**Background**
Builders of mid-size industrial robots need a ready-made gear unit for one joint. We will offer a harmonic (strain wave) gear reducer with a solid input shaft, an output bearing that carries the arm and a closed output face. The robot supplies motor, brake and encoder, and its cables pass outside.

**Goals**
- Nominal ratio 100, exact value within 1.5 percent.
- Output torque: 67 N m rated, 157 N m at repeated starts and stops, 284 N m momentary.
- Input speed: 3,500 rpm average, 5,600 rpm peak.
- Arm load: 790 N and 213 N m tilting continuously; 2,450 N and 855 N m momentarily.
- Backlash no more than 30 arcseconds at the output.
- Life of 15,000 hours at rated torque and 2,000 rpm.
- Grease stays in at any mounting angle.

**Constraints**
- Housing side: 110 mm h7 pilot, twelve M4 bolts on a 102 mm circle, and a 115 mm h7 register round the input end.
- Output side: 60 mm h7 spigot, 3 mm high, and sixteen M4 bolts on a 77 mm circle.
- Input: 14 mm h6 shaft, 25 mm long to a shoulder for a pulley or gear, with a 5 mm key to DIN 6885 and an M5 end thread.
- No longer than 80 mm including the shaft; no heavier than 2.3 kg.
- It ships as one closed unit and must hold together until the robot builder bolts it in.
- Indoor factory use, with dust and oil mist.
- 3,000 units a year. This is a premium component, but cost still counts.
- The maker is a precision gear firm with machining, gear cutting, heat treatment and finishing, and grinders for round and flat work. Suppliers offer castings, bar, tube, forgings, pressings, mouldings, coatings and catalogue parts.

---

**Design decisions**

1. **Loads first.** Friction under the robot builder's bolts must carry the torque. An M4 of grade 12.9 at 4.5 N m pulls about 4.5 / (0.2 × 0.004) = 5,600 N. At a friction of 0.15, twelve on 102 mm hold 12 × 5,600 × 0.15 × 0.051 = 510 N m, and sixteen on 77 mm hold about the same. Both exceed 284 N m. The 855 N m moment takes at most 4 × 855 / (0.102 × 12) = 2,800 N from one bolt's clamp, so the joints stay shut.

2. **A hat, not a cup.** The flexible gear (flexspline) needs a fixed end. A cup is bolted through its floor, inside a barrel of about 61 mm. Twelve M4 on a 50 mm circle would hold only 510 × 50/102 = 250 N m, less than 284, so a cup would need more or larger bolts of its own. A hat's rim turns outward and lies under the 102 mm bolts. It also leaves the barrel open for the shaft's bearing.

3. **The rigid gear is the output.** The flexspline has 200 teeth and the circular spline 202. With the rim held, the ratio is 202/2 = 101, in the input's sense. If the output is held instead, the housing turns at 100:1.

4. **One crossed roller bearing around the barrel.** Two angular contact rows of 6 mm balls, 8 mm apart, take 14 mm of length. One row of crossed 6 mm rollers takes 8.5 mm. The extra 5.5 mm would bring the unit to 78 mm and add about 0.25 kg of ring, which uses up nearly all the room in length and mass.
   - 44 rollers run on an 85 mm circle, and half of them face each way. The worst carries 4 × 855 / (0.085 × 22 × 0.707) = 2,600 N from the moment, and about 3,100 N with radial and axial loads of 2,450 N added.
   - Over 4.5 mm of contact that is about 3,000 MPa, against a usual static limit of 4,000.
   - The rings are 100Cr6, induction hardened. Rollers enter through a 9 mm hole in the inner ring, shut by a pinned plug that is ground with the raceway. Split rings would avoid the plug, but their halves must be clamped and kept true to each other.

5. **Small lift, long contact.** Half the difference of the pitch circles is about 0.32 mm. I lift the flexspline only 0.24 mm, which cuts the barrel's bending by a quarter.
   - The teeth mesh 0.37 mm deep on the long axis and clear by 0.11 mm on the short one.
   - Flexspline teeth come from module 0.3 hobs, with a large profile shift and a wide round root. The circular spline's gaps follow the path that those teeth sweep, plus 0.003 mm of backlash. That is 0.003 / 31.8 rad, about 19 arcseconds.

6. **Thin barrel, thicker tooth ring.** Barrel and diaphragm are 0.35 mm thick. At 284 N m the barrel's shear is 284,000 / (2π × 30.8² × 0.35) = 136 MPa. Under the tooth roots the wall is 0.775 mm. The flexspline is 34CrNiMo6, bought as tube already tempered to 42–45 HRC, because quenching a finished 0.35 mm wall would distort it.

7. **Cam and shaft in one, soft, with a hard sleeve.** Our grinders do round work, so the oval is milled last, set from the ground journals. The shaft must therefore stay soft, and it is C45. The seal runs on a hardened sleeve that also forms the pulley's shoulder. The cam is 0.03 mm over the flexible bearing's bore, which uses up that bearing's play. I estimate that the fit holds 1,200 N, still to be tested.

8. **Cam thrust.** I take it as 4 percent of the tooth force: 0.04 × 284 / 0.0318 = 360 N at the peak and 84 N at rated torque. A 6002 bearing in the input plate and a 6900 in the cover each take one direction. A wave washer behind the 6900 presses with about 90 N, which roughly balances the thrust at rated torque. A shim picked for each unit takes up the spread of widths.

9. **Pilots centre, dowels clock, bolts clamp.** Each pilot has 0.01 mm of play on diameter. Dowels sit in 3.2 mm slip holes in the clamped pieces, so they cannot fight the pilots. Four M3 screws hold the cover and two hold the plate, only until installation. Both end plates are C45 and reach over their neighbours with 2.5 mm skirts.

10. **Keeping grease in.** Lip seals of 84 × 94 × 5 and 20 × 30 × 5 close the moving gaps. O-rings lie on both sides of the rim and of the circular spline, inside the bolt circles, so open bolt holes cannot leak. There are no cables or hoses.

**Making 3,000 a year**
- Input plate, cover, both bearing rings and shaft: forged near to shape, turned, drilled, and ground at the fits. The plate's skirt is fine-turned and locates it for grinding.
- Flexspline: turned from tube, its outside finished while the wall is thick; then drilled, ground, hobbed, ground over the tips and tumbled with steel shot.
- Circular spline: turned from continuously cast pearlitic ductile iron tube, ground, broached straight through and blackened.
- Plug and seal sleeve: 100Cr6, turned, hardened and ground.
- Bought: rollers, flexible bearing 45.2 × 61.3 × 9, ball bearings of class C3, seals, O-rings, washer, shims, screws, dowels and key.

**Putting it together**
1. Press the output dowels into the bare inner ring. Nest both rings and feed the rollers through the hole.
2. Fit and pin the plug. Press in the main seal and the flange dowels.
3. Lay the O-ring, pass the flexspline through the inner ring from behind, then screw on the input plate with its O-ring.
4. Press the bearings and sleeve onto the shaft. Grease, and push the shaft in from the toothed end, turning it gently.
5. Lay the next O-ring and slide the circular spline over the oval flexspline. A round one would not enter: its tips are 0.13 mm too large in radius.
6. Lay the last O-ring, gauge the front bearing, and pick the shim. Lay the shim in the cover, spring the washer in after it, and screw the cover on crosswise.
7. Press in the shaft seal and fit the key.

For service, the cover comes off first, then the circular spline and the shaft. The plug's pin is tapped M2 for pulling. Gears and wave generator stay together as a measured set.

**Check against the brief**
- Ratio: met, 101 with the housing held, which is 1 percent off where 1.5 is allowed; 100 with the output held.
- Torque of 67, 157 and 284 N m: to be tested. Bolted joints have margin. The barrel has it in shear alone; the cam's bending must be added and checked for fatigue. The tooth root is the weak spot, with an estimated fatigue safety of 1.37 at 157 N m and about 900 MPa against a yield of 1,200 at 284 N m.
- Speed: to be tested. The shaft seal sees 5.9 m/s at 5,600 rpm.
- Arm load: to be tested. Rollers and bolted joints hold the momentary load by calculation; the pinned plug, and life under the continuous load, need a test.
- Backlash: not yet shown. The drawn gap gives about 19 arcseconds against 30, but only with gauged and paired parts. That leaves 0.0016 mm for all spread, which measured sets must prove.
- Life: to be tested. The flexible bearing's basic rating is only about 5,600 hours; 17,000 relies on clean grease and a good film. Both have to be worked out for the chosen grease; failing that, 15,000 hours takes a flexible bearing with 1.4 times the load rating.
- Grease retention, dust and oil mist: to be tested.
- Interfaces: met, including the 110 and 115 mm registers, both bolt circles, the 60 × 3 mm spigot and the 14 × 25 mm keyed shaft with its M5 thread.
- Length: met, 72.5 mm of 80. Mass: met, 1.99 kg plus about 0.04 of grease, of 2.3.
- Closed unit until installation: met, with six M3 screws.
- Volume: suited to 3,000 a year. Cost: not costed; suppliers' prices and machining times have to be added up before release.
- Still open: in a hard stop the washer lies flat and the shaft moves 0.10 to 0.15 mm. The robot builder must be asked whether the pulley or gear on it can take that; if not, the washer's seat must change. A pulley pulling at mid-shaft loads the rear bearing with 54/29.5 = 1.8 times its pull, so a permitted belt load must still be set.

design.py (build123d, millimetres) builds the pieces and their assembly, and ends with product, the parts list, where each made piece names the folder of its shop programs. Its other words: bodies: what moves as one, the first standing still; joins: how the copies of a body hold; joints: a tree, each at 0 in the pose drawn; flexible: thin and springy; couples: gears, screws, belts and cables; order: each copy with the way it comes from, and how far; show: about six seconds of the product at work; stands: false if it is held, hung or bolted down; mounted: what a wall, door or bench holds; part_of: the larger machine; yearly: how many are made in a year; spec: the ratings, loads, sizes and flows of such a product.

FILE: design.py
"""Strain wave reducer, frame 25, ratio 100: hat flexspline, crossed roller bearing, solid input shaft, closed output cover.

Every round piece is built about its own z axis, with +z toward the cover. Levels (*_AT) count from the input plate's rear face.
"""
from functools import cache
from math import acos, atan2, cos, degrees, hypot, pi, radians, sin, sqrt, tan

from build123d import *


# Ratings: N m at the output, and what the main bearing takes for a moment, in N and N m (790 and 213 without a break)
RATED_TORQUE, MOMENTARY_TORQUE = 67, 284
BEARING_LOAD, TILTING_MOMENT = 2450, 855

# Fits and edges. The pilots and seats of each piece are ground true to one another, and the pieces are gauged and paired to these plays.
# They leave the cam 0.009 off the circular spline's axis at worst, which the teeth (0.003) and the shaft's C3 bearings (0.007) give way to.
PILOT_PLAY = 0.01  # comes off the shaft of each pilot
SPIGOT_PLAY, SHAFT_PLAY = 0.015, 0.005  # the middle of h7 on the spigot, and of h6 on the shaft's end
BEARING_PRESS, BEARING_PLAY = 0.01, 0.005  # the ball bearings' journals are m5, and their seats H5
EDGE = 0.5  # chamfer of outside edges and lead-ins
BREAK = 0.3  # chamfer of small edges and hole mouths
POINT = 118  # drill point

# The user's two bolt patterns, for M4 of grade 12.9. At 4.5 N m the friction under each pattern holds about 500 N m
BOLT_D, BOLT_TAP_D, BOLT_HOLE_D = 4, 3.3, 4.5
FLANGE_PCD, FLANGE_BOLTS = 102, 12
OUTPUT_PCD, OUTPUT_BOLTS = 77, 16
BOLT_THREAD, BOLT_DRILLED = 8, 9.5  # depths in the inner ring

# The unit's own M3 screws, each midway between two bolts
SCREW_D, SCREW_PITCH, SCREW_TAP_D, SCREW_HOLE_D = 3, 0.5, 2.5, 3.4
COVER_SCREWS, COVER_SCREW_ANGLE = 4, 45
COVER_SINK_D, COVER_SINK = 6, 3.3
COVER_SCREW_L, COVER_THREAD, COVER_DRILLED = 16, 6, 7.5
PLATE_SCREWS, SMALL_HOLE_D = 2, 3.3
PLATE_SCREW_L, PLATE_THREAD, PLATE_SINK_D, PLATE_SINK = 10, 9, 6.2, 1.9

# Dowels ISO 2338, pressed into the bearing rings. They clock the gears and plates, and leave the centring to the pilots
DOWEL_D, DOWELS, DOWEL_ANGLE = 3, 2, 90
DOWEL_PRESS_D, DOWEL_SLIP_D = 2.98, 3.2
FLANGE_DOWEL_L, OUTPUT_DOWEL_L, DOWEL_DEPTH = 12, 18, 5.5
DOWEL_DRILL_D, DOWEL_DRILLED, COVER_DOWEL_DEPTH = 2.8, 6.5, 4

# O-rings (bore, cord) and their grooves
BIG_RING, BIG_GROOVE_W, BIG_GROOVE = (90, 1.5), 2.5, 1.15
SMALL_RING, SMALL_GROOVE_W, SMALL_GROOVE = (68, 1), 1.5, 0.8

# Bearings and lip seals (bore, outside, width)
REAR_BEARING, REAR_RINGS = (15, 32, 9), (20.4, 21)  # 6002
FRONT_BEARING, FRONT_RINGS = (10, 22, 6), (13.8, 14.4)  # 6900
MAIN_SEAL, SHAFT_SEAL = (84, 94, 5), (20, 30, 5)  # slim radial shaft seals, rubber cased
SEAL_SINK, SEAL_PRESS, LIP_SQUEEZE = 0.3, 0.2, 0.15

# Wave washer (bore, outside, strip) behind the front bearing. It is split, closes to pass the seat, and springs out into a groove of the cover
# It presses with 90 N, more than the cam's thrust at rated torque, and in a hard stop lies flat after 0.1
WASHER, WASHER_WAVES, WASHER_SPLIT, WASHER_FREE, WASHER_H = (16, 22.3, 0.4), 3, 1.5, 1.05, 0.5
WASHER_GROOVE_D, WASHER_GROOVE_W = 22.6, 1.6  # the groove reaches past the bearing's face, so the washer bears on the bearing alone
SHIM = (16, 21.9, 0.2)  # DIN 988 (bore, outside, thickness), captive behind the washer; picked for each unit

# Input plate
PLATE_D = 115  # h7
PLATE_BAND, PLATE_T, HUB_D, HUB_FOOT = 10.5, 4, 40, 2
WEB_D, WEB_T = 27, 1.2  # between seal and bearing

# Crossed roller bearing; its outer ring is the flange
FLANGE_D = 110  # h7
PILOT_W, PILOT_LINE, LINE_ROOT_R = 8, 0.6, 0.25  # a fine vee groove with flanks at 45 degrees ends the flange's pilot
OUTER_W, OUTER_BORE, INNER_W, INNER_BORE = 18.7, 86, 21, 65
DIAPHRAGM_GAP, RACE_Z = 0.7, 6.7  # behind the inner ring, and from its rear face to the raceway
ROLLER_D, ROLLER_L, ROLLERS, ROLLER_PCD = 6, 5.8, 44, 85
ROLLER_PITCH = 8.15  # degrees: the rollers stand close, with their slack at the plug, where the last one goes in
RELIEF_W = 1.1  # grinding relief at the root of each vee
PLUG_D, PLUG_PLAY, PLUG_SHORT = 9, 0.005, 0.25
PIN_L, PIN_R, PIN_DRILLED, PULL_D, PULL_DEPTH = 14, 35.5, 14.8, 2, 5  # the plug's dowel, with a thread to draw it by
PIN_PRESS = 0.01  # the dowel is so much over its holes, which are ground after hardening

FLEX_TEETH, RING_TEETH = 200, 202
MODULE, PRESSURE_ANGLE, SHIFT, TIP_LAND = 0.3, 14.5, 6, 0.2  # the flank slopes 24 degrees at a diameter of 63.5, and the root is wide and round
HOLLOW_R = 1.5  # the first hob's round tip leaves the flank so hollow on its way into the root
CREST_ANGLE, CREST_H = 25, 0.06  # the second hob's: the top of the flank slopes 31 degrees, and lies flat on the circular spline's
# The cam springs the flexspline out by LIFT on its long axis, and lets it in as far on its short one. Some 25 degrees from the long axis
# the barrel's coning then only slides a tooth along its flank, so straight teeth bear there along their length under load, and a third of all teeth share it.
LIFT, OVAL_ARC = 0.24, 30  # the cam's curve is LIFT x cos 2 phi, in tangent arcs of so many degrees
TOOTH_H, MESH_DEPTH = 0.5, 0.37  # of a flexspline tooth, and how deep it is in mesh on the cam's long axis
BALL_GIVE = 0.005  # the flexible bearing's balls yield so much to the flexspline's spring, and the circular spline's gaps are as much shallower
BACKLASH = 0.003  # 19 arcseconds at the output at most; both gears and the wave generator are measured, and put together in matched sets
TIP_RELIEF, TIP_RELIEF_H = 0.01, 0.05  # on the circular spline's teeth, so that loaded teeth run in without a knock

# Flexible bearing (bore, outside, width)
FLEX_BEARING, FLEX_PLAY = (45.2, 61.3, 9), 0.03  # its radial play as sold, which the cam's press fit uses up
BALL_D, BALLS, BALL_GROOVE = 5.556, 23, 0.45
CAGE_T, CAGE_BACK, CAGE_H, POCKET_D = 2.5, 0.8, 6.8, 5.8

# Flexspline
RIM_T, RIM_BORE, DIAPHRAGM_T, BARREL_T, FLEX_L = 3.3, 88, 0.35, 0.35, 33.7
RIM_FILLET, KNEE_R, TOOTH_L, TOOTH_RAMP = 0.8, 1.6, 11, 2.5

# Circular spline
SPLINE_D, SPLINE_T, SPLINE_PILOT_D, SPLINE_PILOT = 85, 9, 68, 3

# Cover
COVER_D, SPIGOT_D = 90, 60  # the spigot is h7
DISH_D, DISH_FLOOR_D, BOSS_D, BOSS_TOP_D, BLEND = 55, 49, 29, 23, 1
COVER_BAND, COVER_T, SPIGOT_H, DISH_DEPTH, BOSS_H = 8.5, 5.5, 3, 3.5, 3
CLEAR_D, CLEAR_HUB_D, CLEAR = 66, 30, 1  # room for the flexspline's mouth

# Input shaft with its cam
SHAFT_D, SHAFT_L, SHAFT_OUT = 14, 25, 26  # h6
KEY_W, KEY_L, KEYWAY, KEY_FROM = 5, 20, 3, 2.5  # DIN 6885 A
END_THREAD_D, END_TAP_D, END_THREAD, END_DRILLED = 5, 4.2, 10, 13
CENTRE_D, CENTRE_ANGLE = 2.5, 60  # centre hole in the front end
BODY_D, COLLAR_D, COLLAR, CAM_SINK = 19, 13, 0.5, 1
GUARD_D, GUARD_T, SHOULDER_D, SHOULDER_T = 53, 1.2, 48, 1.3
UNDERCUT_W, UNDERCUT, UNDERCUT_R = 1.2, 0.2, 0.4  # for the grinding wheel, at each journal's shoulder
CAM_PRESS = 0.03  # over the flexible bearing's bore; it holds 1200 N, against 360 N of thrust at the momentary torque
KEY_PRESS = 0.02  # the keyway (P9) is so much under its key
CAM_HOLES, CAM_HOLE_D, CAM_HOLE_PCD = 8, 6, 33

# Seal sleeve. The shaft stays soft, so that its cam can be cut last, and the seal runs on this hard ring
SLEEVE_PRESS, SLEEVE_LEAD, SLEEVE_LEAD_L = 0.02, 0.4, 1

# Levels
RIM_AT = PLATE_T
OUTER_AT = RIM_AT + RIM_T
FLANGE_AT = OUTER_AT + OUTER_W
INNER_AT = OUTER_AT + DIAPHRAGM_GAP
RACE_AT = INNER_AT + RACE_Z
SPLINE_AT = INNER_AT + INNER_W
COVER_AT = SPLINE_AT + SPLINE_T
FACE_AT = COVER_AT + COVER_T
CAM_AT = COVER_AT - CAM_SINK - FLEX_BEARING[2]
NECK_AT = SHAFT_L - SHAFT_OUT
SEAL_SEAT = SHAFT_SEAL[2] + SEAL_SINK
REAR_AT = SEAL_SEAT + WEB_T
HUB_AT = REAR_AT + REAR_BEARING[2]
FRONT_AT = CAM_AT + FLEX_BEARING[2] + COLLAR
WASHER_AT = FRONT_AT + FRONT_BEARING[2]
SHIM_AT = WASHER_AT + WASHER_H
SEAT_FLOOR_AT = SHIM_AT + SHIM[2]

# Sizes that follow
VEE = ROLLER_D / sqrt(2)  # from a roller's centre to the root of each raceway
FLEX_ROOT_R = MODULE * (FLEX_TEETH / 2 + SHIFT - 1.25)
FLEX_TIP_R = FLEX_ROOT_R + TOOTH_H
RING_TIP_R = FLEX_TIP_R + LIFT - MESH_DEPTH
CAM_D = FLEX_BEARING[0] + CAM_PRESS  # of the circle that is as long as the cam's oval
FLEX_BORE = CAM_D + FLEX_BEARING[1] - FLEX_BEARING[0] - FLEX_PLAY  # likewise over the bearing, once it is pressed on
NEUTRAL_R = (FLEX_BORE / 2 + FLEX_ROOT_R) / 2  # the layer under the teeth that keeps its length
BALL_R = (CAM_D + FLEX_BORE) / 4
BALL_LINE = CAM_AT + FLEX_BEARING[2] / 2 - RIM_AT  # from the flexspline's rear face
BIG_GROOVE_R, SMALL_GROOVE_R = sum(BIG_RING) / 2, (SMALL_RING[0] + SMALL_GROOVE_W) / 2
RATIO = RING_TEETH / (RING_TEETH - FLEX_TEETH)  # input turns to one of the cover, same sense

AXIS_H = PLATE_D / 2
HOUSING_TURN, INPUT_TURN = 18, 90
OUTPUT_TURN = INPUT_TURN - 61.5 * 360 / RING_TEETH  # a tooth of the circular spline faces a gap of the flexspline on the cam's long axis


def ring_of(pcd, count, start=0.0):
    return [(pcd / 2 * cos(radians(start + 360 * k / count)), pcd / 2 * sin(radians(start + 360 * k / count))) for k in range(count)]


FLANGE_BOLT_XY = ring_of(FLANGE_PCD, FLANGE_BOLTS, 180 / FLANGE_BOLTS)
PLATE_SCREW_XY = ring_of(FLANGE_PCD, PLATE_SCREWS)
FLANGE_DOWEL_XY = ring_of(FLANGE_PCD, DOWELS, DOWEL_ANGLE)
OUTPUT_BOLT_XY = ring_of(OUTPUT_PCD, OUTPUT_BOLTS, 180 / OUTPUT_BOLTS)
COVER_SCREW_XY = ring_of(OUTPUT_PCD, COVER_SCREWS, COVER_SCREW_ANGLE)
OUTPUT_DOWEL_XY = ring_of(OUTPUT_PCD, DOWELS, DOWEL_ANGLE)
ROLLER_ANGLES = [0, *(180 + ROLLER_PITCH * (k - ROLLERS // 2) for k in range(1, ROLLERS))]


def section(*corners):
    """Half a section as (radius, z), to revolve about z. A third number chamfers that corner, or rounds it if negative."""
    with BuildSketch() as sketch:
        Polygon(*[corner[:2] for corner in corners], align=None)
        for r, z, size in [corner for corner in corners if len(corner) == 3]:
            vertex = sketch.vertices().sort_by_distance((r, z, 0))[0]
            chamfer(vertex, size) if size > 0 else fillet(vertex, -size)
    return Plane.XZ * sketch.sketch


def bore(d, depth, mouth=0.0, drill_d=None, drilled=None):
    """A hole's solid from z = 0 down: its chamfered mouth, and the drilled end with its point under a thread or reamed length."""
    corners = [(0, 0), (d / 2 + mouth, 0), *([(d / 2, -mouth)] if mouth else []), (d / 2, -depth)]
    if drill_d:
        corners += [(drill_d / 2, -depth), (drill_d / 2, -drilled), (0, -drilled - drill_d / 2 / tan(radians(POINT / 2)))]
    else:
        corners += [(0, -depth)]
    with BuildPart() as hole:
        revolve(section(*corners), Axis.Z)
    return hole.part


def down(z, points):
    """Places for holes that go in from a face that looks toward the cover."""
    return [Location((x, y, z)) for x, y in points]


def up(z, points):
    """Places for holes that go in from a face that looks toward the shaft."""
    return [Location((x, y, z), (180, 0, 0)) for x, y in points]


def face_groove(r, width, z0, z1):
    return section((r - width / 2, z0), (r + width / 2, z0), (r + width / 2, z1), (r - width / 2, z1))


def raceway(z):
    """The square room in which the crossed rollers run, with a relief at both roots."""
    r, w = ROLLER_PCD / 2, RELIEF_W / 2
    return section((r, z + VEE), (r + VEE - w, z + w), (r + VEE, z + w), (r + VEE, z - w), (r + VEE - w, z - w),
                   (r, z - VEE), (r - VEE + w, z - w), (r - VEE, z - w), (r - VEE, z + w), (r - VEE + w, z + w))


def oval_arcs(r, lift=LIFT):
    """The cam's curve as (centre, radius, start angle) of its arcs: as long as the circle of radius r, and by lift further out on x."""
    half = radians(OVAL_ARC / 2)
    once, thrice = cos(half), sin(2 * half) / 2 / sin(3 * half)
    swing = lift / (once + thrice - 1)
    arcs = []
    for middle in range(0, 360, OVAL_ARC):
        a = radians(middle)
        centre = (swing * (thrice * cos(3 * a) + once * cos(a)), swing * (thrice * sin(3 * a) - once * sin(a)))
        arcs.append((centre, r - swing * cos(2 * a), middle - OVAL_ARC / 2))
    return arcs


def oval(r, z=0.0):
    with BuildSketch(Plane.XY.offset(z)) as sketch:
        with BuildLine():
            for centre, radius, start in oval_arcs(r):
                CenterArc(centre, radius, start, OVAL_ARC)
        make_face()
    return sketch.sketch


def on_oval(r, turn, lift=LIFT):
    """Where the point of the circle at that turn (radians) lies on the oval: x, y, and the angle that the curve faces there."""
    arcs, span = oval_arcs(r, lift), radians(OVAL_ARC)
    along = (r * turn + arcs[0][1] * span / 2) % (2 * pi * r)
    for (x, y), radius, start in arcs:
        if along <= radius * span:
            angle = radians(start) + along / radius
            return x + radius * cos(angle), y + radius * sin(angle), angle
        along -= radius * span


def oval_points(r, count):
    """Points at even steps along that curve."""
    return [on_oval(r, 2 * pi * k / count)[:2] for k in range(count)]


def involute(r, pressure_angle):
    slope = acos(MODULE * FLEX_TEETH / 2 * cos(radians(pressure_angle)) / r)
    return tan(slope) - slope


def half_flank(r):
    """Half the thickness of a flexspline tooth at radius r, as the first hob leaves it."""
    return r * (TIP_LAND / 2 / FLEX_TIP_R + involute(FLEX_TIP_R, PRESSURE_ANGLE) - involute(r, PRESSURE_ANGLE))


def half_crest(r):
    """The same for the second hob, which cuts only the top of the flank."""
    knee = FLEX_TIP_R - CREST_H
    return r * (half_flank(knee) / knee + involute(knee, CREST_ANGLE) - involute(r, CREST_ANGLE))


def half_tooth(r):
    return min(half_flank(r) + (FLEX_TIP_R - CREST_H - r) ** 2 / (2 * HOLLOW_R), half_crest(r))


def flex_gap():
    """One gap of the flexspline, about +x: the mouth, knee and foot of its flank, and its round root."""
    return *((r, pi * r / FLEX_TEETH - half_tooth(r)) for r in (FLEX_TIP_R + 0.1, FLEX_TIP_R - CREST_H, FLEX_ROOT_R + MODULE / 2)), (FLEX_ROOT_R, 0)


def tooth_in_gap(turn, z):
    """The flank at height z of the tooth that stands by turn from the cam's long axis, as (radius, way from the middle of its gap in the circular spline).
    The barrel cones, so the lift grows evenly from the diaphragm to the mouth."""
    x, y, facing = on_oval(NEUTRAL_R, turn, LIFT * (z - RIM_T) / (BALL_LINE - RIM_T))
    flank = [(r - NEUTRAL_R - BALL_GIVE, half_tooth(r)) for r in (FLEX_TIP_R - CREST_H * k for k in range(7))]
    points = [(x + high * cos(facing) - half * sin(facing), y + high * sin(facing) + half * cos(facing)) for high, half in flank]
    return [(hypot(u, v), hypot(u, v) * (atan2(v, u) - turn * FLEX_TEETH / RING_TEETH)) for u, v in points]


@cache
def ring_gap(points=21):
    """One gap of the circular spline, about +x. Its flank is the envelope of a flexspline tooth on its way in and out, over the tooth's whole length,
    with the backlash and the tip's relief; its round root lies beyond the tooth's reach."""
    lines = []
    for z in (FLEX_L - TOOTH_L * k / 4 for k in range(5)):
        way = [tooth_in_gap(radians(angle), z) for angle in range(91)]
        lines += [line for row in (*way, *zip(*way)) for line in zip(row, row[1:])]
    mouth, reach = RING_TIP_R - TIP_RELIEF, max(start[0] for start, _ in lines)
    flank = []
    for r in (reach - (reach - mouth) * k / (points - 1) for k in reversed(range(points))):
        swept = max(w0 + (w1 - w0) * (r - r0) / (r1 - r0) for (r0, w0), (r1, w1) in lines if r1 < r <= r0)
        half = swept + BACKLASH / 2 + TIP_RELIEF * max(1 - (r - RING_TIP_R) / TIP_RELIEF_H, 0) ** 2
        flank.append((r * cos(half / r), r * sin(half / r)))
    return *flank, (reach + MODULE / 5, 0)


def gap_solid(gap, z0, z1, curve=Polyline):
    """One gap of a gear, from z0 to z1."""
    *flank, root = gap
    other = [(x, -y) for x, y in flank]
    with BuildPart() as solid:
        with BuildSketch(Plane.XY.offset(z0)):
            with BuildLine():
                curve(*flank)
                curve(*other)
                Line(flank[0], other[0])
                ThreePointArc(other[-1], root, flank[-1])
            make_face()
        extrude(amount=z1 - z0, dir=(0, 0, 1))
    return solid.part


def undercut(r, shoulder, way):
    """Corners of a section from a journal of radius r into its shoulder; the journal lies that way from it."""
    return [(r, shoulder + way * UNDERCUT_W), (r - UNDERCUT, shoulder + way * UNDERCUT_W / 2), (r - UNDERCUT, shoulder, -UNDERCUT_R)]


# ---------------------------------------------------------------- made pieces

def make_input_plate():
    """Closes the rear. Its skirt centres the flexspline's rim and the outer ring; its hub holds the shaft's seal and rear bearing."""
    r, skirt, seat = (PLATE_D - PILOT_PLAY) / 2, FLANGE_D / 2, (REAR_BEARING[1] + BEARING_PLAY) / 2
    with BuildPart() as plate:
        revolve(section((SHAFT_SEAL[1] / 2, 0, EDGE), (r, 0, EDGE), (r, PLATE_BAND, EDGE), (skirt, PLATE_BAND, EDGE),
                        (skirt, PLATE_T), (HUB_D / 2, PLATE_T, HUB_FOOT), (HUB_D / 2, HUB_AT, EDGE), (seat, HUB_AT, EDGE),
                        (seat, REAR_AT), (WEB_D / 2, REAR_AT), (WEB_D / 2, SEAL_SEAT), (SHAFT_SEAL[1] / 2, SEAL_SEAT)), Axis.Z)
        revolve(face_groove(BIG_GROOVE_R, BIG_GROOVE_W, PLATE_T - BIG_GROOVE, PLATE_T), Axis.Z, mode=Mode.SUBTRACT)
        with Locations(*up(0, FLANGE_BOLT_XY)):
            add(bore(BOLT_HOLE_D, PLATE_T, BREAK), mode=Mode.SUBTRACT)
        with Locations(*up(0, PLATE_SCREW_XY)):
            CounterBoreHole(SCREW_HOLE_D / 2, PLATE_SINK_D / 2, PLATE_SINK, PLATE_T)
        with Locations(*down(PLATE_T, FLANGE_DOWEL_XY)):
            add(bore(DOWEL_SLIP_D, PLATE_T, BREAK), mode=Mode.SUBTRACT)
    return plate.part


def make_flexspline():
    """Rim, diaphragm, barrel and teeth in one. It is drawn round, as it is made; in the unit the cam springs it oval by LIFT"""
    inside, outside, rim = FLEX_BORE / 2, FLEX_BORE / 2 + BARREL_T, (FLANGE_D - PILOT_PLAY) / 2
    back, band = RIM_T - DIAPHRAGM_T, FLEX_L - TOOTH_L
    gap = gap_solid(flex_gap(), band - TOOTH_RAMP, FLEX_L)
    with BuildPart() as flexspline:
        revolve(section((RIM_BORE / 2, 0, BREAK), (rim, 0, EDGE), (rim, RIM_T, BREAK), (outside, RIM_T, -KNEE_R), (outside, band - TOOTH_RAMP),
                        (FLEX_TIP_R, band), (FLEX_TIP_R, FLEX_L, BREAK), (inside, FLEX_L, BREAK),
                        (inside, back, -KNEE_R - BARREL_T), (RIM_BORE / 2, back, -RIM_FILLET)), Axis.Z)
        for points, d in ((FLANGE_BOLT_XY, BOLT_HOLE_D), (PLATE_SCREW_XY, SCREW_HOLE_D)):
            with Locations(*down(RIM_T, points)):
                Hole(d / 2, RIM_T)
        with Locations(*down(RIM_T, FLANGE_DOWEL_XY)):
            add(bore(DOWEL_SLIP_D, RIM_T, BREAK), mode=Mode.SUBTRACT)
        with PolarLocations(0, FLEX_TEETH):
            add(gap, mode=Mode.SUBTRACT)
    return flexspline.part


def make_outer_ring():
    """The mounting flange: outer raceway, seat of the main seal, twelve bolt holes and two small holes for the plate's screws."""
    r, seat, line = (FLANGE_D - PILOT_PLAY) / 2, OUTER_W - MAIN_SEAL[2] - SEAL_SINK, OUTER_W - PILOT_W
    with BuildPart() as ring:
        revolve(section((OUTER_BORE / 2, 0, 2 * EDGE), (r, 0, EDGE), (r, line - PILOT_LINE), (r - PILOT_LINE / 2, line - PILOT_LINE / 2, -LINE_ROOT_R), (r, line),
                        (r, OUTER_W, EDGE), (MAIN_SEAL[1] / 2, OUTER_W, BREAK), (MAIN_SEAL[1] / 2, seat, -EDGE), (OUTER_BORE / 2, seat, BREAK)), Axis.Z)
        revolve(raceway(RACE_AT - OUTER_AT), Axis.Z, mode=Mode.SUBTRACT)
        revolve(face_groove(BIG_GROOVE_R, BIG_GROOVE_W, 0, BIG_GROOVE), Axis.Z, mode=Mode.SUBTRACT)
        with Locations(*down(OUTER_W, FLANGE_BOLT_XY)):
            add(bore(BOLT_HOLE_D, OUTER_W, BREAK), mode=Mode.SUBTRACT)
        with Locations(*down(OUTER_W, PLATE_SCREW_XY)):
            add(bore(SMALL_HOLE_D, OUTER_W - PLATE_THREAD, BREAK), mode=Mode.SUBTRACT)
        with Locations(*up(0, PLATE_SCREW_XY)):
            add(bore(SCREW_D, PLATE_THREAD, BREAK), mode=Mode.SUBTRACT)
        with Locations(*up(0, FLANGE_DOWEL_XY)):
            add(bore(DOWEL_PRESS_D, DOWEL_DEPTH, BREAK, DOWEL_DRILL_D, DOWEL_DRILLED), mode=Mode.SUBTRACT)
    return ring.part


def make_inner_ring():
    """Carries the output: inner raceway, track of the main seal, seat of the circular spline, and the hole by which the rollers go in"""
    race, r, nest = RACE_AT - INNER_AT, MAIN_SEAL[0] / 2, SPLINE_PILOT_D / 2 + SMALL_GROOVE_W
    floor = INNER_W - SPLINE_PILOT - EDGE
    with BuildPart() as ring:
        revolve(section((INNER_BORE / 2, 0, EDGE), (r, 0, EDGE), (r, INNER_W, EDGE), (nest, INNER_W), (nest, INNER_W - SMALL_GROOVE),
                        (SPLINE_PILOT_D / 2, INNER_W - SMALL_GROOVE, BREAK), (SPLINE_PILOT_D / 2, floor, -EDGE), (INNER_BORE / 2, floor)), Axis.Z)
        revolve(raceway(race), Axis.Z, mode=Mode.SUBTRACT)
        with BuildSketch(Plane.YZ):
            with Locations((0, race)):
                Circle(PLUG_D / 2)
        extrude(amount=r, mode=Mode.SUBTRACT)
        with Locations((INNER_BORE / 2 + EDGE, 0, race)):
            Cone(PLUG_D / 2 + 3 * EDGE, PLUG_D / 2, 3 * EDGE, rotation=(0, 90, 0), align=(Align.CENTER, Align.CENTER, Align.MAX), mode=Mode.SUBTRACT)
        with Locations(*down(INNER_W, OUTPUT_BOLT_XY)):
            add(bore(BOLT_D, BOLT_THREAD, BREAK, BOLT_TAP_D, BOLT_DRILLED), mode=Mode.SUBTRACT)
        with Locations(*down(INNER_W, COVER_SCREW_XY)):
            add(bore(SCREW_D, COVER_THREAD, BREAK, SCREW_TAP_D, COVER_DRILLED), mode=Mode.SUBTRACT)
        with Locations(*down(INNER_W, OUTPUT_DOWEL_XY)):
            add(bore(DOWEL_PRESS_D, DOWEL_DEPTH, BREAK, DOWEL_DRILL_D, DOWEL_DRILLED), mode=Mode.SUBTRACT)
        with Locations(*up(0, [(PIN_R, 0)])):
            add(bore(DOWEL_D, PIN_L, BREAK, DOWEL_DRILL_D, PIN_DRILLED), mode=Mode.SUBTRACT)
    return ring.part


def make_loading_plug():
    """Shuts the inner ring's loading hole. It is pinned in and ground with the ring, so the raceway runs on across it without a step. The origin is the raceway's centre"""
    back, front = INNER_BORE / 2 + PLUG_SHORT, MAIN_SEAL[0] / 2 - PLUG_SHORT
    with BuildPart() as plug:
        with BuildSketch(Plane.YZ.offset(back)):
            Circle((PLUG_D - PLUG_PLAY) / 2)
        extrude(amount=front - back)
        chamfer(plug.edges().filter_by(GeomType.CIRCLE), BREAK)
        revolve(raceway(0), Axis.Z, mode=Mode.SUBTRACT)
        with Locations((PIN_R, 0, 0)):
            Hole(DOWEL_D / 2)
    return plug.part


def make_circular_spline():
    """The rigid ring with 202 inner teeth, centred in the inner ring by its pilot. z = 0 is its seat on that ring."""
    r, pilot = (SPLINE_D - PILOT_PLAY) / 2, (SPLINE_PILOT_D - PILOT_PLAY) / 2
    gap = gap_solid(ring_gap(), -SPLINE_PILOT, SPLINE_T, Spline)
    with BuildPart() as spline:
        revolve(section((RING_TIP_R, -SPLINE_PILOT, EDGE), (pilot, -SPLINE_PILOT, BREAK), (pilot, 0), (r, 0, BREAK), (r, SPLINE_T, BREAK),
                        (RING_TIP_R, SPLINE_T, EDGE)), Axis.Z)
        revolve(face_groove(SMALL_GROOVE_R, SMALL_GROOVE_W, SPLINE_T - SMALL_GROOVE, SPLINE_T), Axis.Z, mode=Mode.SUBTRACT)
        for points, d in ((OUTPUT_BOLT_XY, BOLT_HOLE_D), (COVER_SCREW_XY, SCREW_HOLE_D)):
            with Locations(*down(SPLINE_T, points)):
                Hole(d / 2, SPLINE_T)
        with Locations(*down(SPLINE_T, OUTPUT_DOWEL_XY)):
            add(bore(DOWEL_SLIP_D, SPLINE_T, BREAK), mode=Mode.SUBTRACT)
        with PolarLocations(0, RING_TEETH):
            add(gap, mode=Mode.SUBTRACT)
    return spline.part


def make_cover():
    """The output face: spigot, dish and centre boss outside; skirt and blind bearing seat, with the washer's groove, inside. z = 0 is its seat on the circular spline."""
    top, skirt, seat = COVER_T + SPIGOT_H, COVER_T - COVER_BAND, SEAT_FLOOR_AT - COVER_AT
    floor, slope = top - DISH_DEPTH, (DISH_D - DISH_FLOOR_D) / 2
    spigot, bearing = (SPIGOT_D - SPIGOT_PLAY) / 2, (FRONT_BEARING[1] + BEARING_PLAY) / 2
    with BuildPart() as cover:
        revolve(section((0, floor + BOSS_H), (BOSS_TOP_D / 2, floor + BOSS_H, -BLEND), (BOSS_D / 2, floor, -BLEND), (DISH_FLOOR_D / 2, floor, -BLEND),
                        (DISH_D / 2, floor + slope), (DISH_D / 2, top, BREAK), (spigot, top, EDGE), (spigot, COVER_T), (COVER_D / 2, COVER_T, EDGE), (COVER_D / 2, skirt, EDGE),
                        (SPLINE_D / 2, skirt, EDGE), (SPLINE_D / 2, 0), (CLEAR_D / 2, 0), (CLEAR_D / 2, CLEAR), (CLEAR_HUB_D / 2, CLEAR), (CLEAR_HUB_D / 2, 0),
                        (bearing, 0, EDGE), (bearing, seat - WASHER_GROOVE_W), (WASHER_GROOVE_D / 2, seat - WASHER_GROOVE_W), (WASHER_GROOVE_D / 2, seat), (0, seat)), Axis.Z)
        with Locations(*down(COVER_T, OUTPUT_BOLT_XY)):
            add(bore(BOLT_HOLE_D, COVER_T, BREAK / 2), mode=Mode.SUBTRACT)
        with Locations(*down(COVER_T, COVER_SCREW_XY)):
            add(bore(COVER_SINK_D, COVER_SINK, BREAK / 2), mode=Mode.SUBTRACT)
            Hole(SCREW_HOLE_D / 2, COVER_T)
        with Locations(*up(0, OUTPUT_DOWEL_XY)):
            add(bore(DOWEL_SLIP_D, COVER_DOWEL_DEPTH, BREAK), mode=Mode.SUBTRACT)
    return cover.part


def make_input_shaft():
    """Keyed end, two journals, and the oval cam with the flange that keeps the ball cage in. z counts as the levels do"""
    shoulder = CAM_AT - SHOULDER_T
    guard, cam_face, nose = shoulder - GUARD_T, CAM_AT + FLEX_BEARING[2], WASHER_AT - BREAK
    stub, centre = (SHAFT_D - SHAFT_PLAY) / 2, CENTRE_D / 2 / tan(radians(CENTRE_ANGLE / 2))
    rear, front = (REAR_BEARING[0] + BEARING_PRESS) / 2, (FRONT_BEARING[0] + BEARING_PRESS) / 2
    with BuildPart() as shaft:
        revolve(section((0, -SHAFT_OUT), (stub, -SHAFT_OUT, EDGE), (stub, NECK_AT), (rear, NECK_AT + 2 * EDGE),
                        *undercut(rear, HUB_AT, -1), (BODY_D / 2, HUB_AT, BREAK), (BODY_D / 2, guard, -2), (GUARD_D / 2, guard, BREAK),
                        (GUARD_D / 2, shoulder), (SHOULDER_D / 2, shoulder), (SHOULDER_D / 2, CAM_AT), (COLLAR_D / 2, CAM_AT), (COLLAR_D / 2, FRONT_AT),
                        *undercut(front, FRONT_AT, 1)[::-1], (front, nose, EDGE), (CENTRE_D / 2, nose), (0, nose - centre)), Axis.Z)
        extrude(oval(CAM_D / 2, CAM_AT), FLEX_BEARING[2])
        chamfer(shaft.faces().filter_by(Plane.XY).sort_by_distance((CAM_HOLE_PCD / 2, 0, cam_face))[0].outer_wire().edges(), BREAK)
        with Locations(*down(cam_face, ring_of(CAM_HOLE_PCD, CAM_HOLES))):
            Hole(CAM_HOLE_D / 2, cam_face - guard)
        with BuildSketch(Plane.YZ.offset(SHAFT_D / 2)):
            with Locations((0, KEY_FROM + KEY_L / 2 - SHAFT_OUT)):
                SlotOverall(KEY_L, KEY_W - KEY_PRESS, rotation=90)
        extrude(amount=-KEYWAY, mode=Mode.SUBTRACT)
        with Locations(*up(-SHAFT_OUT, [(0, 0)])):
            add(bore(END_THREAD_D, END_THREAD, EDGE, END_TAP_D, END_DRILLED), mode=Mode.SUBTRACT)
    return shaft.part


def make_seal_sleeve():
    """The shaft seal's track. It backs the rear bearing, and its outer end, proud of the plate, is the shoulder for the user's pulley"""
    inside, r, length = (REAR_BEARING[0] + BEARING_PRESS - SLEEVE_PRESS) / 2, SHAFT_SEAL[0] / 2, REAR_AT - NECK_AT
    with BuildPart() as sleeve:
        revolve(section((inside, 0, BREAK), (r - SLEEVE_LEAD, 0), (r, SLEEVE_LEAD_L), (r, length, BREAK), (inside, length, BREAK)), Axis.Z)
    return sleeve.part


# ---------------------------------------------------------------- bought pieces

def make_roller():
    with BuildPart() as roller:
        Cylinder(ROLLER_D / 2, ROLLER_L)
        chamfer(roller.edges().filter_by(GeomType.CIRCLE), BREAK)
    return roller.part


def flexible_ring(r0, r1):
    """A ring of the flexible bearing as the cam holds it, oval, with its ball groove."""
    width = FLEX_BEARING[2]
    with BuildPart() as ring:
        extrude(oval(r1), width)
        extrude(oval(r0), width, mode=Mode.SUBTRACT)
        for (x, y), radius, start in oval_arcs(BALL_R):
            with Locations(Location((x, y, width / 2), start)):
                Torus(radius, BALL_D / 2, major_angle=OVAL_ARC, align=None, mode=Mode.SUBTRACT)
        ends = ring.faces().filter_by(Plane.XY)
        chamfer([edge for end in ends for edge in (end.outer_wire() if r0 > BALL_R else end.inner_wires()[0]).edges()], BREAK)
    return ring.part


def make_flexible_inner_ring():
    """Its bore has the size as sold, and its raceway the size to which the cam stretches it"""
    return flexible_ring(FLEX_BEARING[0] / 2, BALL_R - BALL_D / 2 + BALL_GROOVE)


def make_flexible_outer_ring():
    return flexible_ring(BALL_R + BALL_D / 2 - BALL_GROOVE, FLEX_BORE / 2)


def make_ball():
    with BuildPart() as ball:
        Sphere(BALL_D / 2)
    return ball.part


def make_cage():
    """A nylon crown that snaps over the balls from the side of the cam's flange."""
    with BuildPart() as cage:
        revolve(face_groove(BALL_R, CAGE_T, -CAGE_BACK, CAGE_H - CAGE_BACK), Axis.Z)
        with Locations(*[Pos(x, y, FLEX_BEARING[2] / 2) * Rot(0, 0, degrees(atan2(y, x))) for x, y in oval_points(BALL_R, BALLS)]):
            Cylinder(POCKET_D / 2, 2 * CAGE_T, rotation=(0, 90, 0), mode=Mode.SUBTRACT)
    return cage.part


def make_sleeve(inside, outside, width, edge):
    """A ring of a ball bearing."""
    with BuildPart() as sleeve:
        with BuildSketch():
            Circle(outside / 2)
            Circle(inside / 2, mode=Mode.SUBTRACT)
        extrude(amount=width)
        chamfer(sleeve.edges().filter_by(GeomType.CIRCLE), edge)
    return sleeve.part


def make_wave_washer():
    """As fitted, squeezed from WASHER_FREE to WASHER_H."""
    inside, outside, strip = WASHER
    turns = [2 * pi * k / (12 * WASHER_WAVES) for k in range(12 * WASHER_WAVES)]
    with BuildPart() as washer:
        with BuildLine(mode=Mode.PRIVATE):
            rims = [Spline([(d / 2 * cos(a), d / 2 * sin(a), (WASHER_H - strip) * sin(WASHER_WAVES * a / 2) ** 2) for a in turns], periodic=True) for d in (inside, outside)]
        add(Solid.extrude(Face.make_surface_from_curves(*(rim.edge() for rim in rims)), (0, 0, strip)))
        Box(outside, WASHER_SPLIT, 2 * WASHER_FREE, align=(Align.MIN, Align.CENTER, Align.CENTER), mode=Mode.SUBTRACT)
    return washer.part


def make_shim():
    inside, outside, thickness = SHIM
    with BuildPart() as shim:
        with BuildSketch():
            Circle(outside / 2)
            Circle(inside / 2, mode=Mode.SUBTRACT)
        extrude(amount=thickness)
    return shim.part


def make_lip_seal(shaft, seat, width):
    """z = 0 is the air side; the sealing lip and its garter spring face the grease."""
    r, case = shaft / 2, (seat + SEAL_PRESS) / 2
    with BuildPart() as seal:
        revolve(section((r, 0), (case, 0, BREAK), (case, width, EDGE), (case - 1.2, width), (case - 1.2, 1.2), (r + 1.6, 1.2), (r + 1.1, 2.9),
                        (r + 1.5, width - 0.5), (r + 0.6, width - 0.5), (r - LIP_SQUEEZE, width - 1.3), (r + 0.7, 1.2), (r, 0.4)), Axis.Z)
        with Locations((0, 0, width - 1.4)):
            Torus(r + 1.6, 0.6)
    return seal.part


def make_o_ring(inside, cord):
    with BuildPart() as ring:
        Torus((inside + cord) / 2, cord / 2)
    return ring.part


def make_screw(length, head, head_h, key, socket):
    with BuildPart() as screw:
        revolve(section((0, -length), (SCREW_D / 2, -length, 0.35), (SCREW_D / 2, 0), *head, (0, head_h)), Axis.Z)
        with BuildSketch(Plane.XY.offset(head_h)):
            RegularPolygon(key / 2, 6, major_radius=False)
        extrude(amount=-socket, mode=Mode.SUBTRACT)
    return screw.part


def make_cover_screw():
    return make_screw(COVER_SCREW_L, [(2.75, 0), (2.75, 3, 0.27)], 3, 2.5, 1.65)  # ISO 4762


def make_plate_screw():
    return make_screw(PLATE_SCREW_L, [(2.85, 0), (2.85, 0.25), (2.3, 1.05, -2), (1.2, 1.65)], 1.65, 2, 1)  # ISO 7380


def make_dowel(d, length):
    with BuildPart() as dowel:
        Cylinder(d / 2, length, align=(Align.CENTER, Align.CENTER, Align.MIN))
        chamfer(dowel.edges().filter_by(GeomType.CIRCLE), d / 10)
    return dowel.part


def make_plug_pin():
    with BuildPart() as pin:
        add(make_dowel(DOWEL_D + PIN_PRESS, PIN_L))
        with Locations(*up(0, [(0, 0)])):
            Hole(PULL_D / 2, PULL_DEPTH)
    return pin.part


def make_key():
    with BuildPart() as key:
        with BuildSketch(Plane.YZ):
            SlotOverall(KEY_L, KEY_W, rotation=90)
        extrude(amount=KEY_W)
    return key.part

if __name__ == "__main__":
    AXIS = Location((0, 0, AXIS_H), (90, 0, 0))
    HOUSING, OUTPUT, INPUT = (AXIS * Rot(0, 0, turn) for turn in (HOUSING_TURN, OUTPUT_TURN, INPUT_TURN))
    FLIP = Rot(180, 0, 0)
    roller, ball, cover_screw, plate_screw = make_roller(), make_ball(), make_cover_screw(), make_plate_screw()
    big_ring, small_ring = make_o_ring(*BIG_RING), make_o_ring(*SMALL_RING)
    flange_dowel, output_dowel = make_dowel(DOWEL_D, FLANGE_DOWEL_L), make_dowel(DOWEL_D, OUTPUT_DOWEL_L)
    assembly = Compound(children=[
        HOUSING * make_input_plate(),  # Input plate-1
        HOUSING * Pos(0, 0, RIM_AT) * make_flexspline(),  # Flexspline-1
        HOUSING * Pos(0, 0, OUTER_AT) * make_outer_ring(),  # Outer ring-1
        *[HOUSING * Pos(0, 0, z) * big_ring for z in (RIM_AT - BIG_GROOVE / 2, OUTER_AT + BIG_GROOVE / 2)],  # Rim O-ring
        *[HOUSING * place * plate_screw for place in up(PLATE_SINK, PLATE_SCREW_XY)],  # Plate screw
        *[HOUSING * place * flange_dowel for place in down(OUTER_AT + DOWEL_DEPTH - FLANGE_DOWEL_L, FLANGE_DOWEL_XY)],  # Flange dowel
        HOUSING * Pos(0, 0, FLANGE_AT - SEAL_SINK) * FLIP * make_lip_seal(*MAIN_SEAL),  # Main seal-1
        HOUSING * Pos(0, 0, SEAL_SINK) * make_lip_seal(*SHAFT_SEAL),  # Shaft seal-1
        HOUSING * Pos(0, 0, REAR_AT) * make_sleeve(REAR_RINGS[1], *REAR_BEARING[1:], BREAK),  # Rear bearing outer-1
        OUTPUT * Pos(0, 0, INNER_AT) * make_inner_ring(),  # Inner ring-1
        *[OUTPUT * Rot(0, 0, angle) * Pos(ROLLER_PCD / 2, 0, RACE_AT) * Rot(0, 45 if k % 2 else -45, 0) * roller for k, angle in enumerate(ROLLER_ANGLES)],  # Roller
        OUTPUT * Pos(0, 0, RACE_AT) * make_loading_plug(),  # Loading plug-1
        OUTPUT * Pos(PIN_R, 0, INNER_AT) * make_plug_pin(),  # Plug pin-1
        OUTPUT * Pos(0, 0, SPLINE_AT) * make_circular_spline(),  # Circular spline-1
        *[OUTPUT * Pos(0, 0, z - SMALL_GROOVE / 2) * small_ring for z in (SPLINE_AT, COVER_AT)],  # Spline O-ring
        *[OUTPUT * place * output_dowel for place in down(SPLINE_AT - DOWEL_DEPTH, OUTPUT_DOWEL_XY)],  # Output dowel
        OUTPUT * Pos(0, 0, COVER_AT) * make_cover(),  # Cover-1
        *[OUTPUT * place * cover_screw for place in down(FACE_AT - COVER_SINK, COVER_SCREW_XY)],  # Cover screw
        OUTPUT * Pos(0, 0, FRONT_AT) * make_sleeve(FRONT_RINGS[1], *FRONT_BEARING[1:], BREAK),  # Front bearing outer-1
        OUTPUT * Pos(0, 0, WASHER_AT) * make_wave_washer(),  # Wave washer-1
        OUTPUT * Pos(0, 0, SHIM_AT) * make_shim(),  # Shim-1
        INPUT * make_input_shaft(),  # Input shaft-1
        INPUT * Pos(0, 0, NECK_AT) * make_seal_sleeve(),  # Seal sleeve-1
        INPUT * Pos(SHAFT_D / 2 - KEYWAY, 0, KEY_FROM + KEY_L / 2 - SHAFT_OUT) * make_key(),  # Key-1
        INPUT * Pos(0, 0, REAR_AT) * make_sleeve(REAR_BEARING[0], REAR_RINGS[0], REAR_BEARING[2], BREAK),  # Rear bearing inner-1
        INPUT * Pos(0, 0, FRONT_AT) * make_sleeve(FRONT_BEARING[0], FRONT_RINGS[0], FRONT_BEARING[2], BREAK),  # Front bearing inner-1
        INPUT * Pos(0, 0, CAM_AT) * make_flexible_inner_ring(),  # Flexible bearing inner-1
        INPUT * Pos(0, 0, CAM_AT) * make_flexible_outer_ring(),  # Flexible bearing outer-1
        INPUT * Pos(0, 0, CAM_AT) * make_cage(),  # Flexible bearing cage-1
        *[INPUT * Pos(x, y, CAM_AT + FLEX_BEARING[2] / 2) * ball for x, y in oval_points(BALL_R, BALLS)],  # Flexible bearing ball
    ])


def copies(name, count):
    return [f"{name}-{k + 1}" for k in range(count)]


def on_axis(level):
    return [0, -level, AXIS_H]


FRONT, REAR = [0, -1, 0], [0, 1, 0]
PLUG_WAY = [-cos(radians(OUTPUT_TURN)), 0, -sin(radians(OUTPUT_TURN))]
THROUGH_PLUG_HOLE = [[16 * v for v in PLUG_WAY], [30 * v for v in REAR]]
FLEXIBLE_BEARING = f"flexible ball bearing 45.2 x 61.3 x 9 for strain wave gears, radial play {FLEX_PLAY}"
FLEXIBLE_PARTS = ["Flexible bearing inner-1", "Flexible bearing outer-1", "Flexible bearing cage-1", *copies("Flexible bearing ball", BALLS)]


def load_roller(k):
    """A roller goes in at the plug hole and is pushed round the raceway to its place."""
    step = {"put": [f"Roller-{k + 1}"], "path": THROUGH_PLUG_HOLE}
    return {**step, "turn": {"at": on_axis(0), "axis": FRONT, "angle": 360 * (ROLLER_ANGLES[k] > 180) - ROLLER_ANGLES[k]}} if k else step


product = {
    "name": "Strain wave reducer, frame 25, ratio 100",
    "yearly": 3000,
    "part_of": "robot joint",
    "stands": False,
    "mounted": ["Outer ring-1"],
    "pieces": {
        "Input plate": {"folder": "input_plate", "material": "steel C45", "finish": "steel"},
        "Flexspline": {"folder": "flexspline", "material": "alloy steel 34CrNiMo6", "finish": "steel"},
        "Outer ring": {"folder": "outer_ring", "material": "bearing steel 100Cr6", "finish": "steel"},
        "Inner ring": {"folder": "inner_ring", "material": "bearing steel 100Cr6", "finish": "steel"},
        "Loading plug": {"folder": "loading_plug", "material": "bearing steel 100Cr6", "finish": "steel"},
        # continuously cast tube, bought pearlitic: EN-GJS-800-2, 270 to 330 HB
        "Circular spline": {"folder": "circular_spline", "material": "ductile iron", "finish": "blackened steel"},
        "Cover": {"folder": "cover", "material": "steel C45", "finish": "steel"},
        "Input shaft": {"folder": "input_shaft", "material": "steel C45", "finish": "steel"},
        "Seal sleeve": {"folder": "seal_sleeve", "material": "bearing steel 100Cr6", "finish": "steel"},
        "Roller": {"bought": "cylindrical bearing roller 6 x 5.8, hardened and ground, grade G2", "material": "bearing steel 100Cr6", "finish": "steel"},
        # a catalogue bearing, sold round; it is drawn oval, as it sits on the cam
        "Flexible bearing inner": {"bought": FLEXIBLE_BEARING, "material": "bearing steel 100Cr6", "finish": "steel"},
        "Flexible bearing outer": {"bought": FLEXIBLE_BEARING, "material": "bearing steel 100Cr6", "finish": "steel"},
        "Flexible bearing ball": {"bought": FLEXIBLE_BEARING, "material": "bearing steel 100Cr6", "finish": "chrome"},
        "Flexible bearing cage": {"bought": FLEXIBLE_BEARING, "material": "PA6-GF30", "finish": "black plastic"},
        "Rear bearing inner": {"bought": "BEARING 6002"},
        "Rear bearing outer": {"bought": "BEARING 6002"},
        "Front bearing inner": {"bought": "BEARING 6900"},
        "Front bearing outer": {"bought": "BEARING 6900"},
        "Wave washer": {"bought": f"split wave spring washer for 22 mm ball bearings, {WASHER[2]} thick, free height {WASHER_FREE}, 90 N at {WASHER_H}",
                        "material": "spring steel", "finish": "blackened steel", "flexible": True},
        "Shim": {"bought": f"shim ring DIN 988 {SHIM[0]} x {FRONT_BEARING[1]} x {SHIM[2]}", "material": "spring steel", "finish": "steel"},
        "Main seal": {"bought": "radial shaft seal 84 x 94 x 5 NBR", "material": "rubber NBR", "finish": "black rubber", "grams": 11},
        "Shaft seal": {"bought": "radial shaft seal 20 x 30 x 5 NBR", "material": "rubber NBR", "finish": "black rubber", "grams": 3},
        "Rim O-ring": {"bought": "ORING 90x1.5", "material": "rubber NBR"},
        "Spline O-ring": {"bought": "ORING 68x1", "material": "rubber NBR"},
        "Cover screw": {"bought": f"ISO4762 M3x{COVER_SCREW_L} 12.9 with locking patch", "finish": "blackened steel", "inside": "steel"},
        "Plate screw": {"bought": f"ISO7380 M3x{PLATE_SCREW_L} 10.9 with locking patch", "finish": "blackened steel"},
        "Flange dowel": {"bought": f"ISO2338 {DOWEL_D}x{FLANGE_DOWEL_L}"},
        "Output dowel": {"bought": f"ISO2338 {DOWEL_D}x{OUTPUT_DOWEL_L}"},
        "Plug pin": {"bought": f"pull dowel pin {DOWEL_D} x {PIN_L}, oversize {PIN_PRESS}, hardened, tapped M{PULL_D}", "material": "bearing steel 100Cr6", "finish": "steel"},
        "Key": {"bought": "parallel key DIN 6885 A 5 x 5 x 20", "material": "steel C45", "finish": "steel"},
    },
    "bodies": {
        # only the flexspline's rim stands still; its barrel flexes twice in each input turn
        "housing": ["Input plate-1", "Flexspline-1", "Outer ring-1"],
        "output": ["Inner ring-1", *copies("Roller", ROLLERS), "Loading plug-1", "Plug pin-1", "Circular spline-1", *copies("Spline O-ring", 2),
                   *copies("Output dowel", DOWELS), "Cover-1", *copies("Cover screw", COVER_SCREWS), "Front bearing outer-1", "Wave washer-1", "Shim-1"],
        # the flexible bearing's oval goes round with the cam, but its outer ring's metal stays with the flexspline and its balls roll between
        "wave generator": ["Input shaft-1", "Seal sleeve-1", "Key-1", "Rear bearing inner-1", "Front bearing inner-1", *FLEXIBLE_PARTS],
    },
    "joins": [
        *[[dowel, "Outer ring-1", "press"] for dowel in copies("Flange dowel", DOWELS)],
        *[[dowel, "Inner ring-1", "press"] for dowel in copies("Output dowel", DOWELS)],
        ["Plug pin-1", "Inner ring-1", "press"],
        ["Plug pin-1", "Loading plug-1", "press"],
        ["Main seal-1", "Outer ring-1", "press"],
        ["Shaft seal-1", "Input plate-1", "press"],
        ["Rear bearing inner-1", "Input shaft-1", "press"],
        ["Front bearing inner-1", "Input shaft-1", "press"],
        ["Flexible bearing inner-1", "Input shaft-1", "press"],
        ["Seal sleeve-1", "Input shaft-1", "press"],
        ["Key-1", "Input shaft-1", "press"],
    ],
    "joints": [
        {"name": "input", "type": "hinge", "on": "housing", "moves": "wave generator", "at": on_axis(REAR_AT), "axis": FRONT},
        {"name": "output", "type": "hinge", "on": "housing", "moves": "output", "at": on_axis(RACE_AT), "axis": FRONT},
    ],
    # One turn of the cam walks the two mesh zones once round the held flexspline, and so moves the circular spline on by two teeth.
    # The unit is sold without motor, brake, encoder or cable, so it has no drives.
    # The driver is the flexible bearing's outer ring: its oval turns with the input, and presses the flexspline's teeth into the circular spline's.
    "couples": [{"follows": "output", "drive": "input", "ratio": 1 / RATIO, "between": ["Circular spline-1", "Flexible bearing outer-1"]}],
    "order": [
        # a stepped nest holds both rings at their heights and on one centre until the rollers are in
        {"put": ["Outer ring-1"]},
        # the bare inner ring lies with its rear face on the anvil while its dowels are pressed in, so no force passes through the rollers
        {"group": "ring", "steps": [{"put": ["Inner ring-1"]}, {"put": copies("Output dowel", DOWELS), "from": FRONT, "travel": 25}]},
        {"put": ["@ring"], "from": FRONT, "travel": 40},
        # the rollers are graded, picked to leave the bearing no play, and pushed in from a tube that holds them crossed and seats in the hole's chamfer
        *[load_roller(k) for k in sorted(range(ROLLERS), key=lambda k: abs(ROLLER_ANGLES[k] - 180))],
        {"put": ["Loading plug-1"], "path": THROUGH_PLUG_HOLE},
        {"put": ["Plug pin-1"], "from": REAR, "travel": 20},
        {"put": ["Main seal-1"], "from": FRONT, "travel": 55},
        {"put": copies("Flange dowel", DOWELS), "from": REAR, "travel": 25},
        {"put": ["Rim O-ring-2"], "from": REAR, "travel": 35},
        {"put": ["Flexspline-1"], "from": REAR, "travel": 80},
        {"group": "plate", "steps": [{"put": ["Input plate-1"]}, {"put": ["Rim O-ring-1"], "from": FRONT, "travel": 20}]},
        {"put": ["@plate"], "from": REAR, "travel": 120},
        {"put": copies("Plate screw", PLATE_SCREWS), "from": REAR, "travel": 145},
        {"group": "shaft", "steps": [
            {"put": ["Input shaft-1"]},
            {"put": FLEXIBLE_PARTS, "from": FRONT, "travel": 25},
            {"put": ["Rear bearing inner-1", "Rear bearing outer-1"], "from": REAR, "travel": 50},
            {"put": ["Seal sleeve-1"], "from": REAR, "travel": 40},
            {"put": ["Front bearing inner-1", "Front bearing outer-1"], "from": FRONT, "travel": 15},
        ]},
        # it is turned gently as it springs the flexspline oval, and goes in with about 40 g of grease, which isn't drawn
        {"put": ["@shaft"], "from": FRONT, "travel": 90},
        {"put": ["Spline O-ring-1"], "from": FRONT, "travel": 125},
        # the flexspline is oval by now, so the ring can only slide on with its two mesh zones opposite; the inner ring is turned until the teeth meet their gaps
        {"put": ["Circular spline-1"], "from": FRONT, "travel": 145},
        {"put": ["Spline O-ring-2"], "from": FRONT, "travel": 155},
        # with its outer ring pushed home, the front bearing's face is gauged from the circular spline, and the seat's floor from the cover's face;
        # one or two shims, 0.15 to 0.7 in steps of 0.05, then leave the washer its fitted height, or up to one step more
        {"group": "cover", "steps": [{"put": ["Cover-1"]}, {"put": ["Shim-1"], "from": REAR, "travel": 15}, {"put": ["Wave washer-1"], "from": REAR, "travel": 20}]},
        {"put": ["@cover"], "from": FRONT, "travel": 195},
        # the pilots centre the gears, so the screws are only tightened crosswise, and nothing is adjusted
        {"put": copies("Cover screw", COVER_SCREWS), "from": FRONT, "travel": 230},
        {"put": ["Shaft seal-1"], "from": REAR, "travel": 150},
        {"put": ["Key-1"], "from": [0, 0, 1], "travel": 60},
    ],
    "show": [{"move": {"input": 360}, "seconds": 1.5, "steady": True}, {"move": {"input": 180 * RATIO}, "seconds": 3}, {"move": {"input": 90 * RATIO}, "seconds": 1.5}],
    "spec": {
        "size": [PLATE_D, SHAFT_OUT + FACE_AT + SPIGOT_H, PLATE_D],
        "grams": 1990,
        "mates": [["Outer ring-1", f"PCD {FLANGE_PCD}"], ["Cover-1", f"PCD {OUTPUT_PCD}"], ["Input shaft-1", f"M{END_THREAD_D}"]],
        "work": [{"drive": "input", "by": "motor", "out": "output", "travel": 360 / RATIO, "newtons": 1000 * RATED_TORQUE, "rated": 1000}],
        # in use the user's 12 and 16 bolts carry these across the joints; they aren't part of the unit
        "loads": [
            {"joint": "output", "newton_metres": MOMENTARY_TORQUE},
            {"on": "Cover-1", "newtons": BEARING_LOAD, "way": REAR, "at": on_axis(FACE_AT + SPIGOT_H)},
            {"on": "Cover-1", "newtons": BEARING_LOAD, "way": [0, 0, -1], "at": on_axis(RACE_AT + 1000 * TILTING_MOMENT / BEARING_LOAD)},
        ],
    },
}
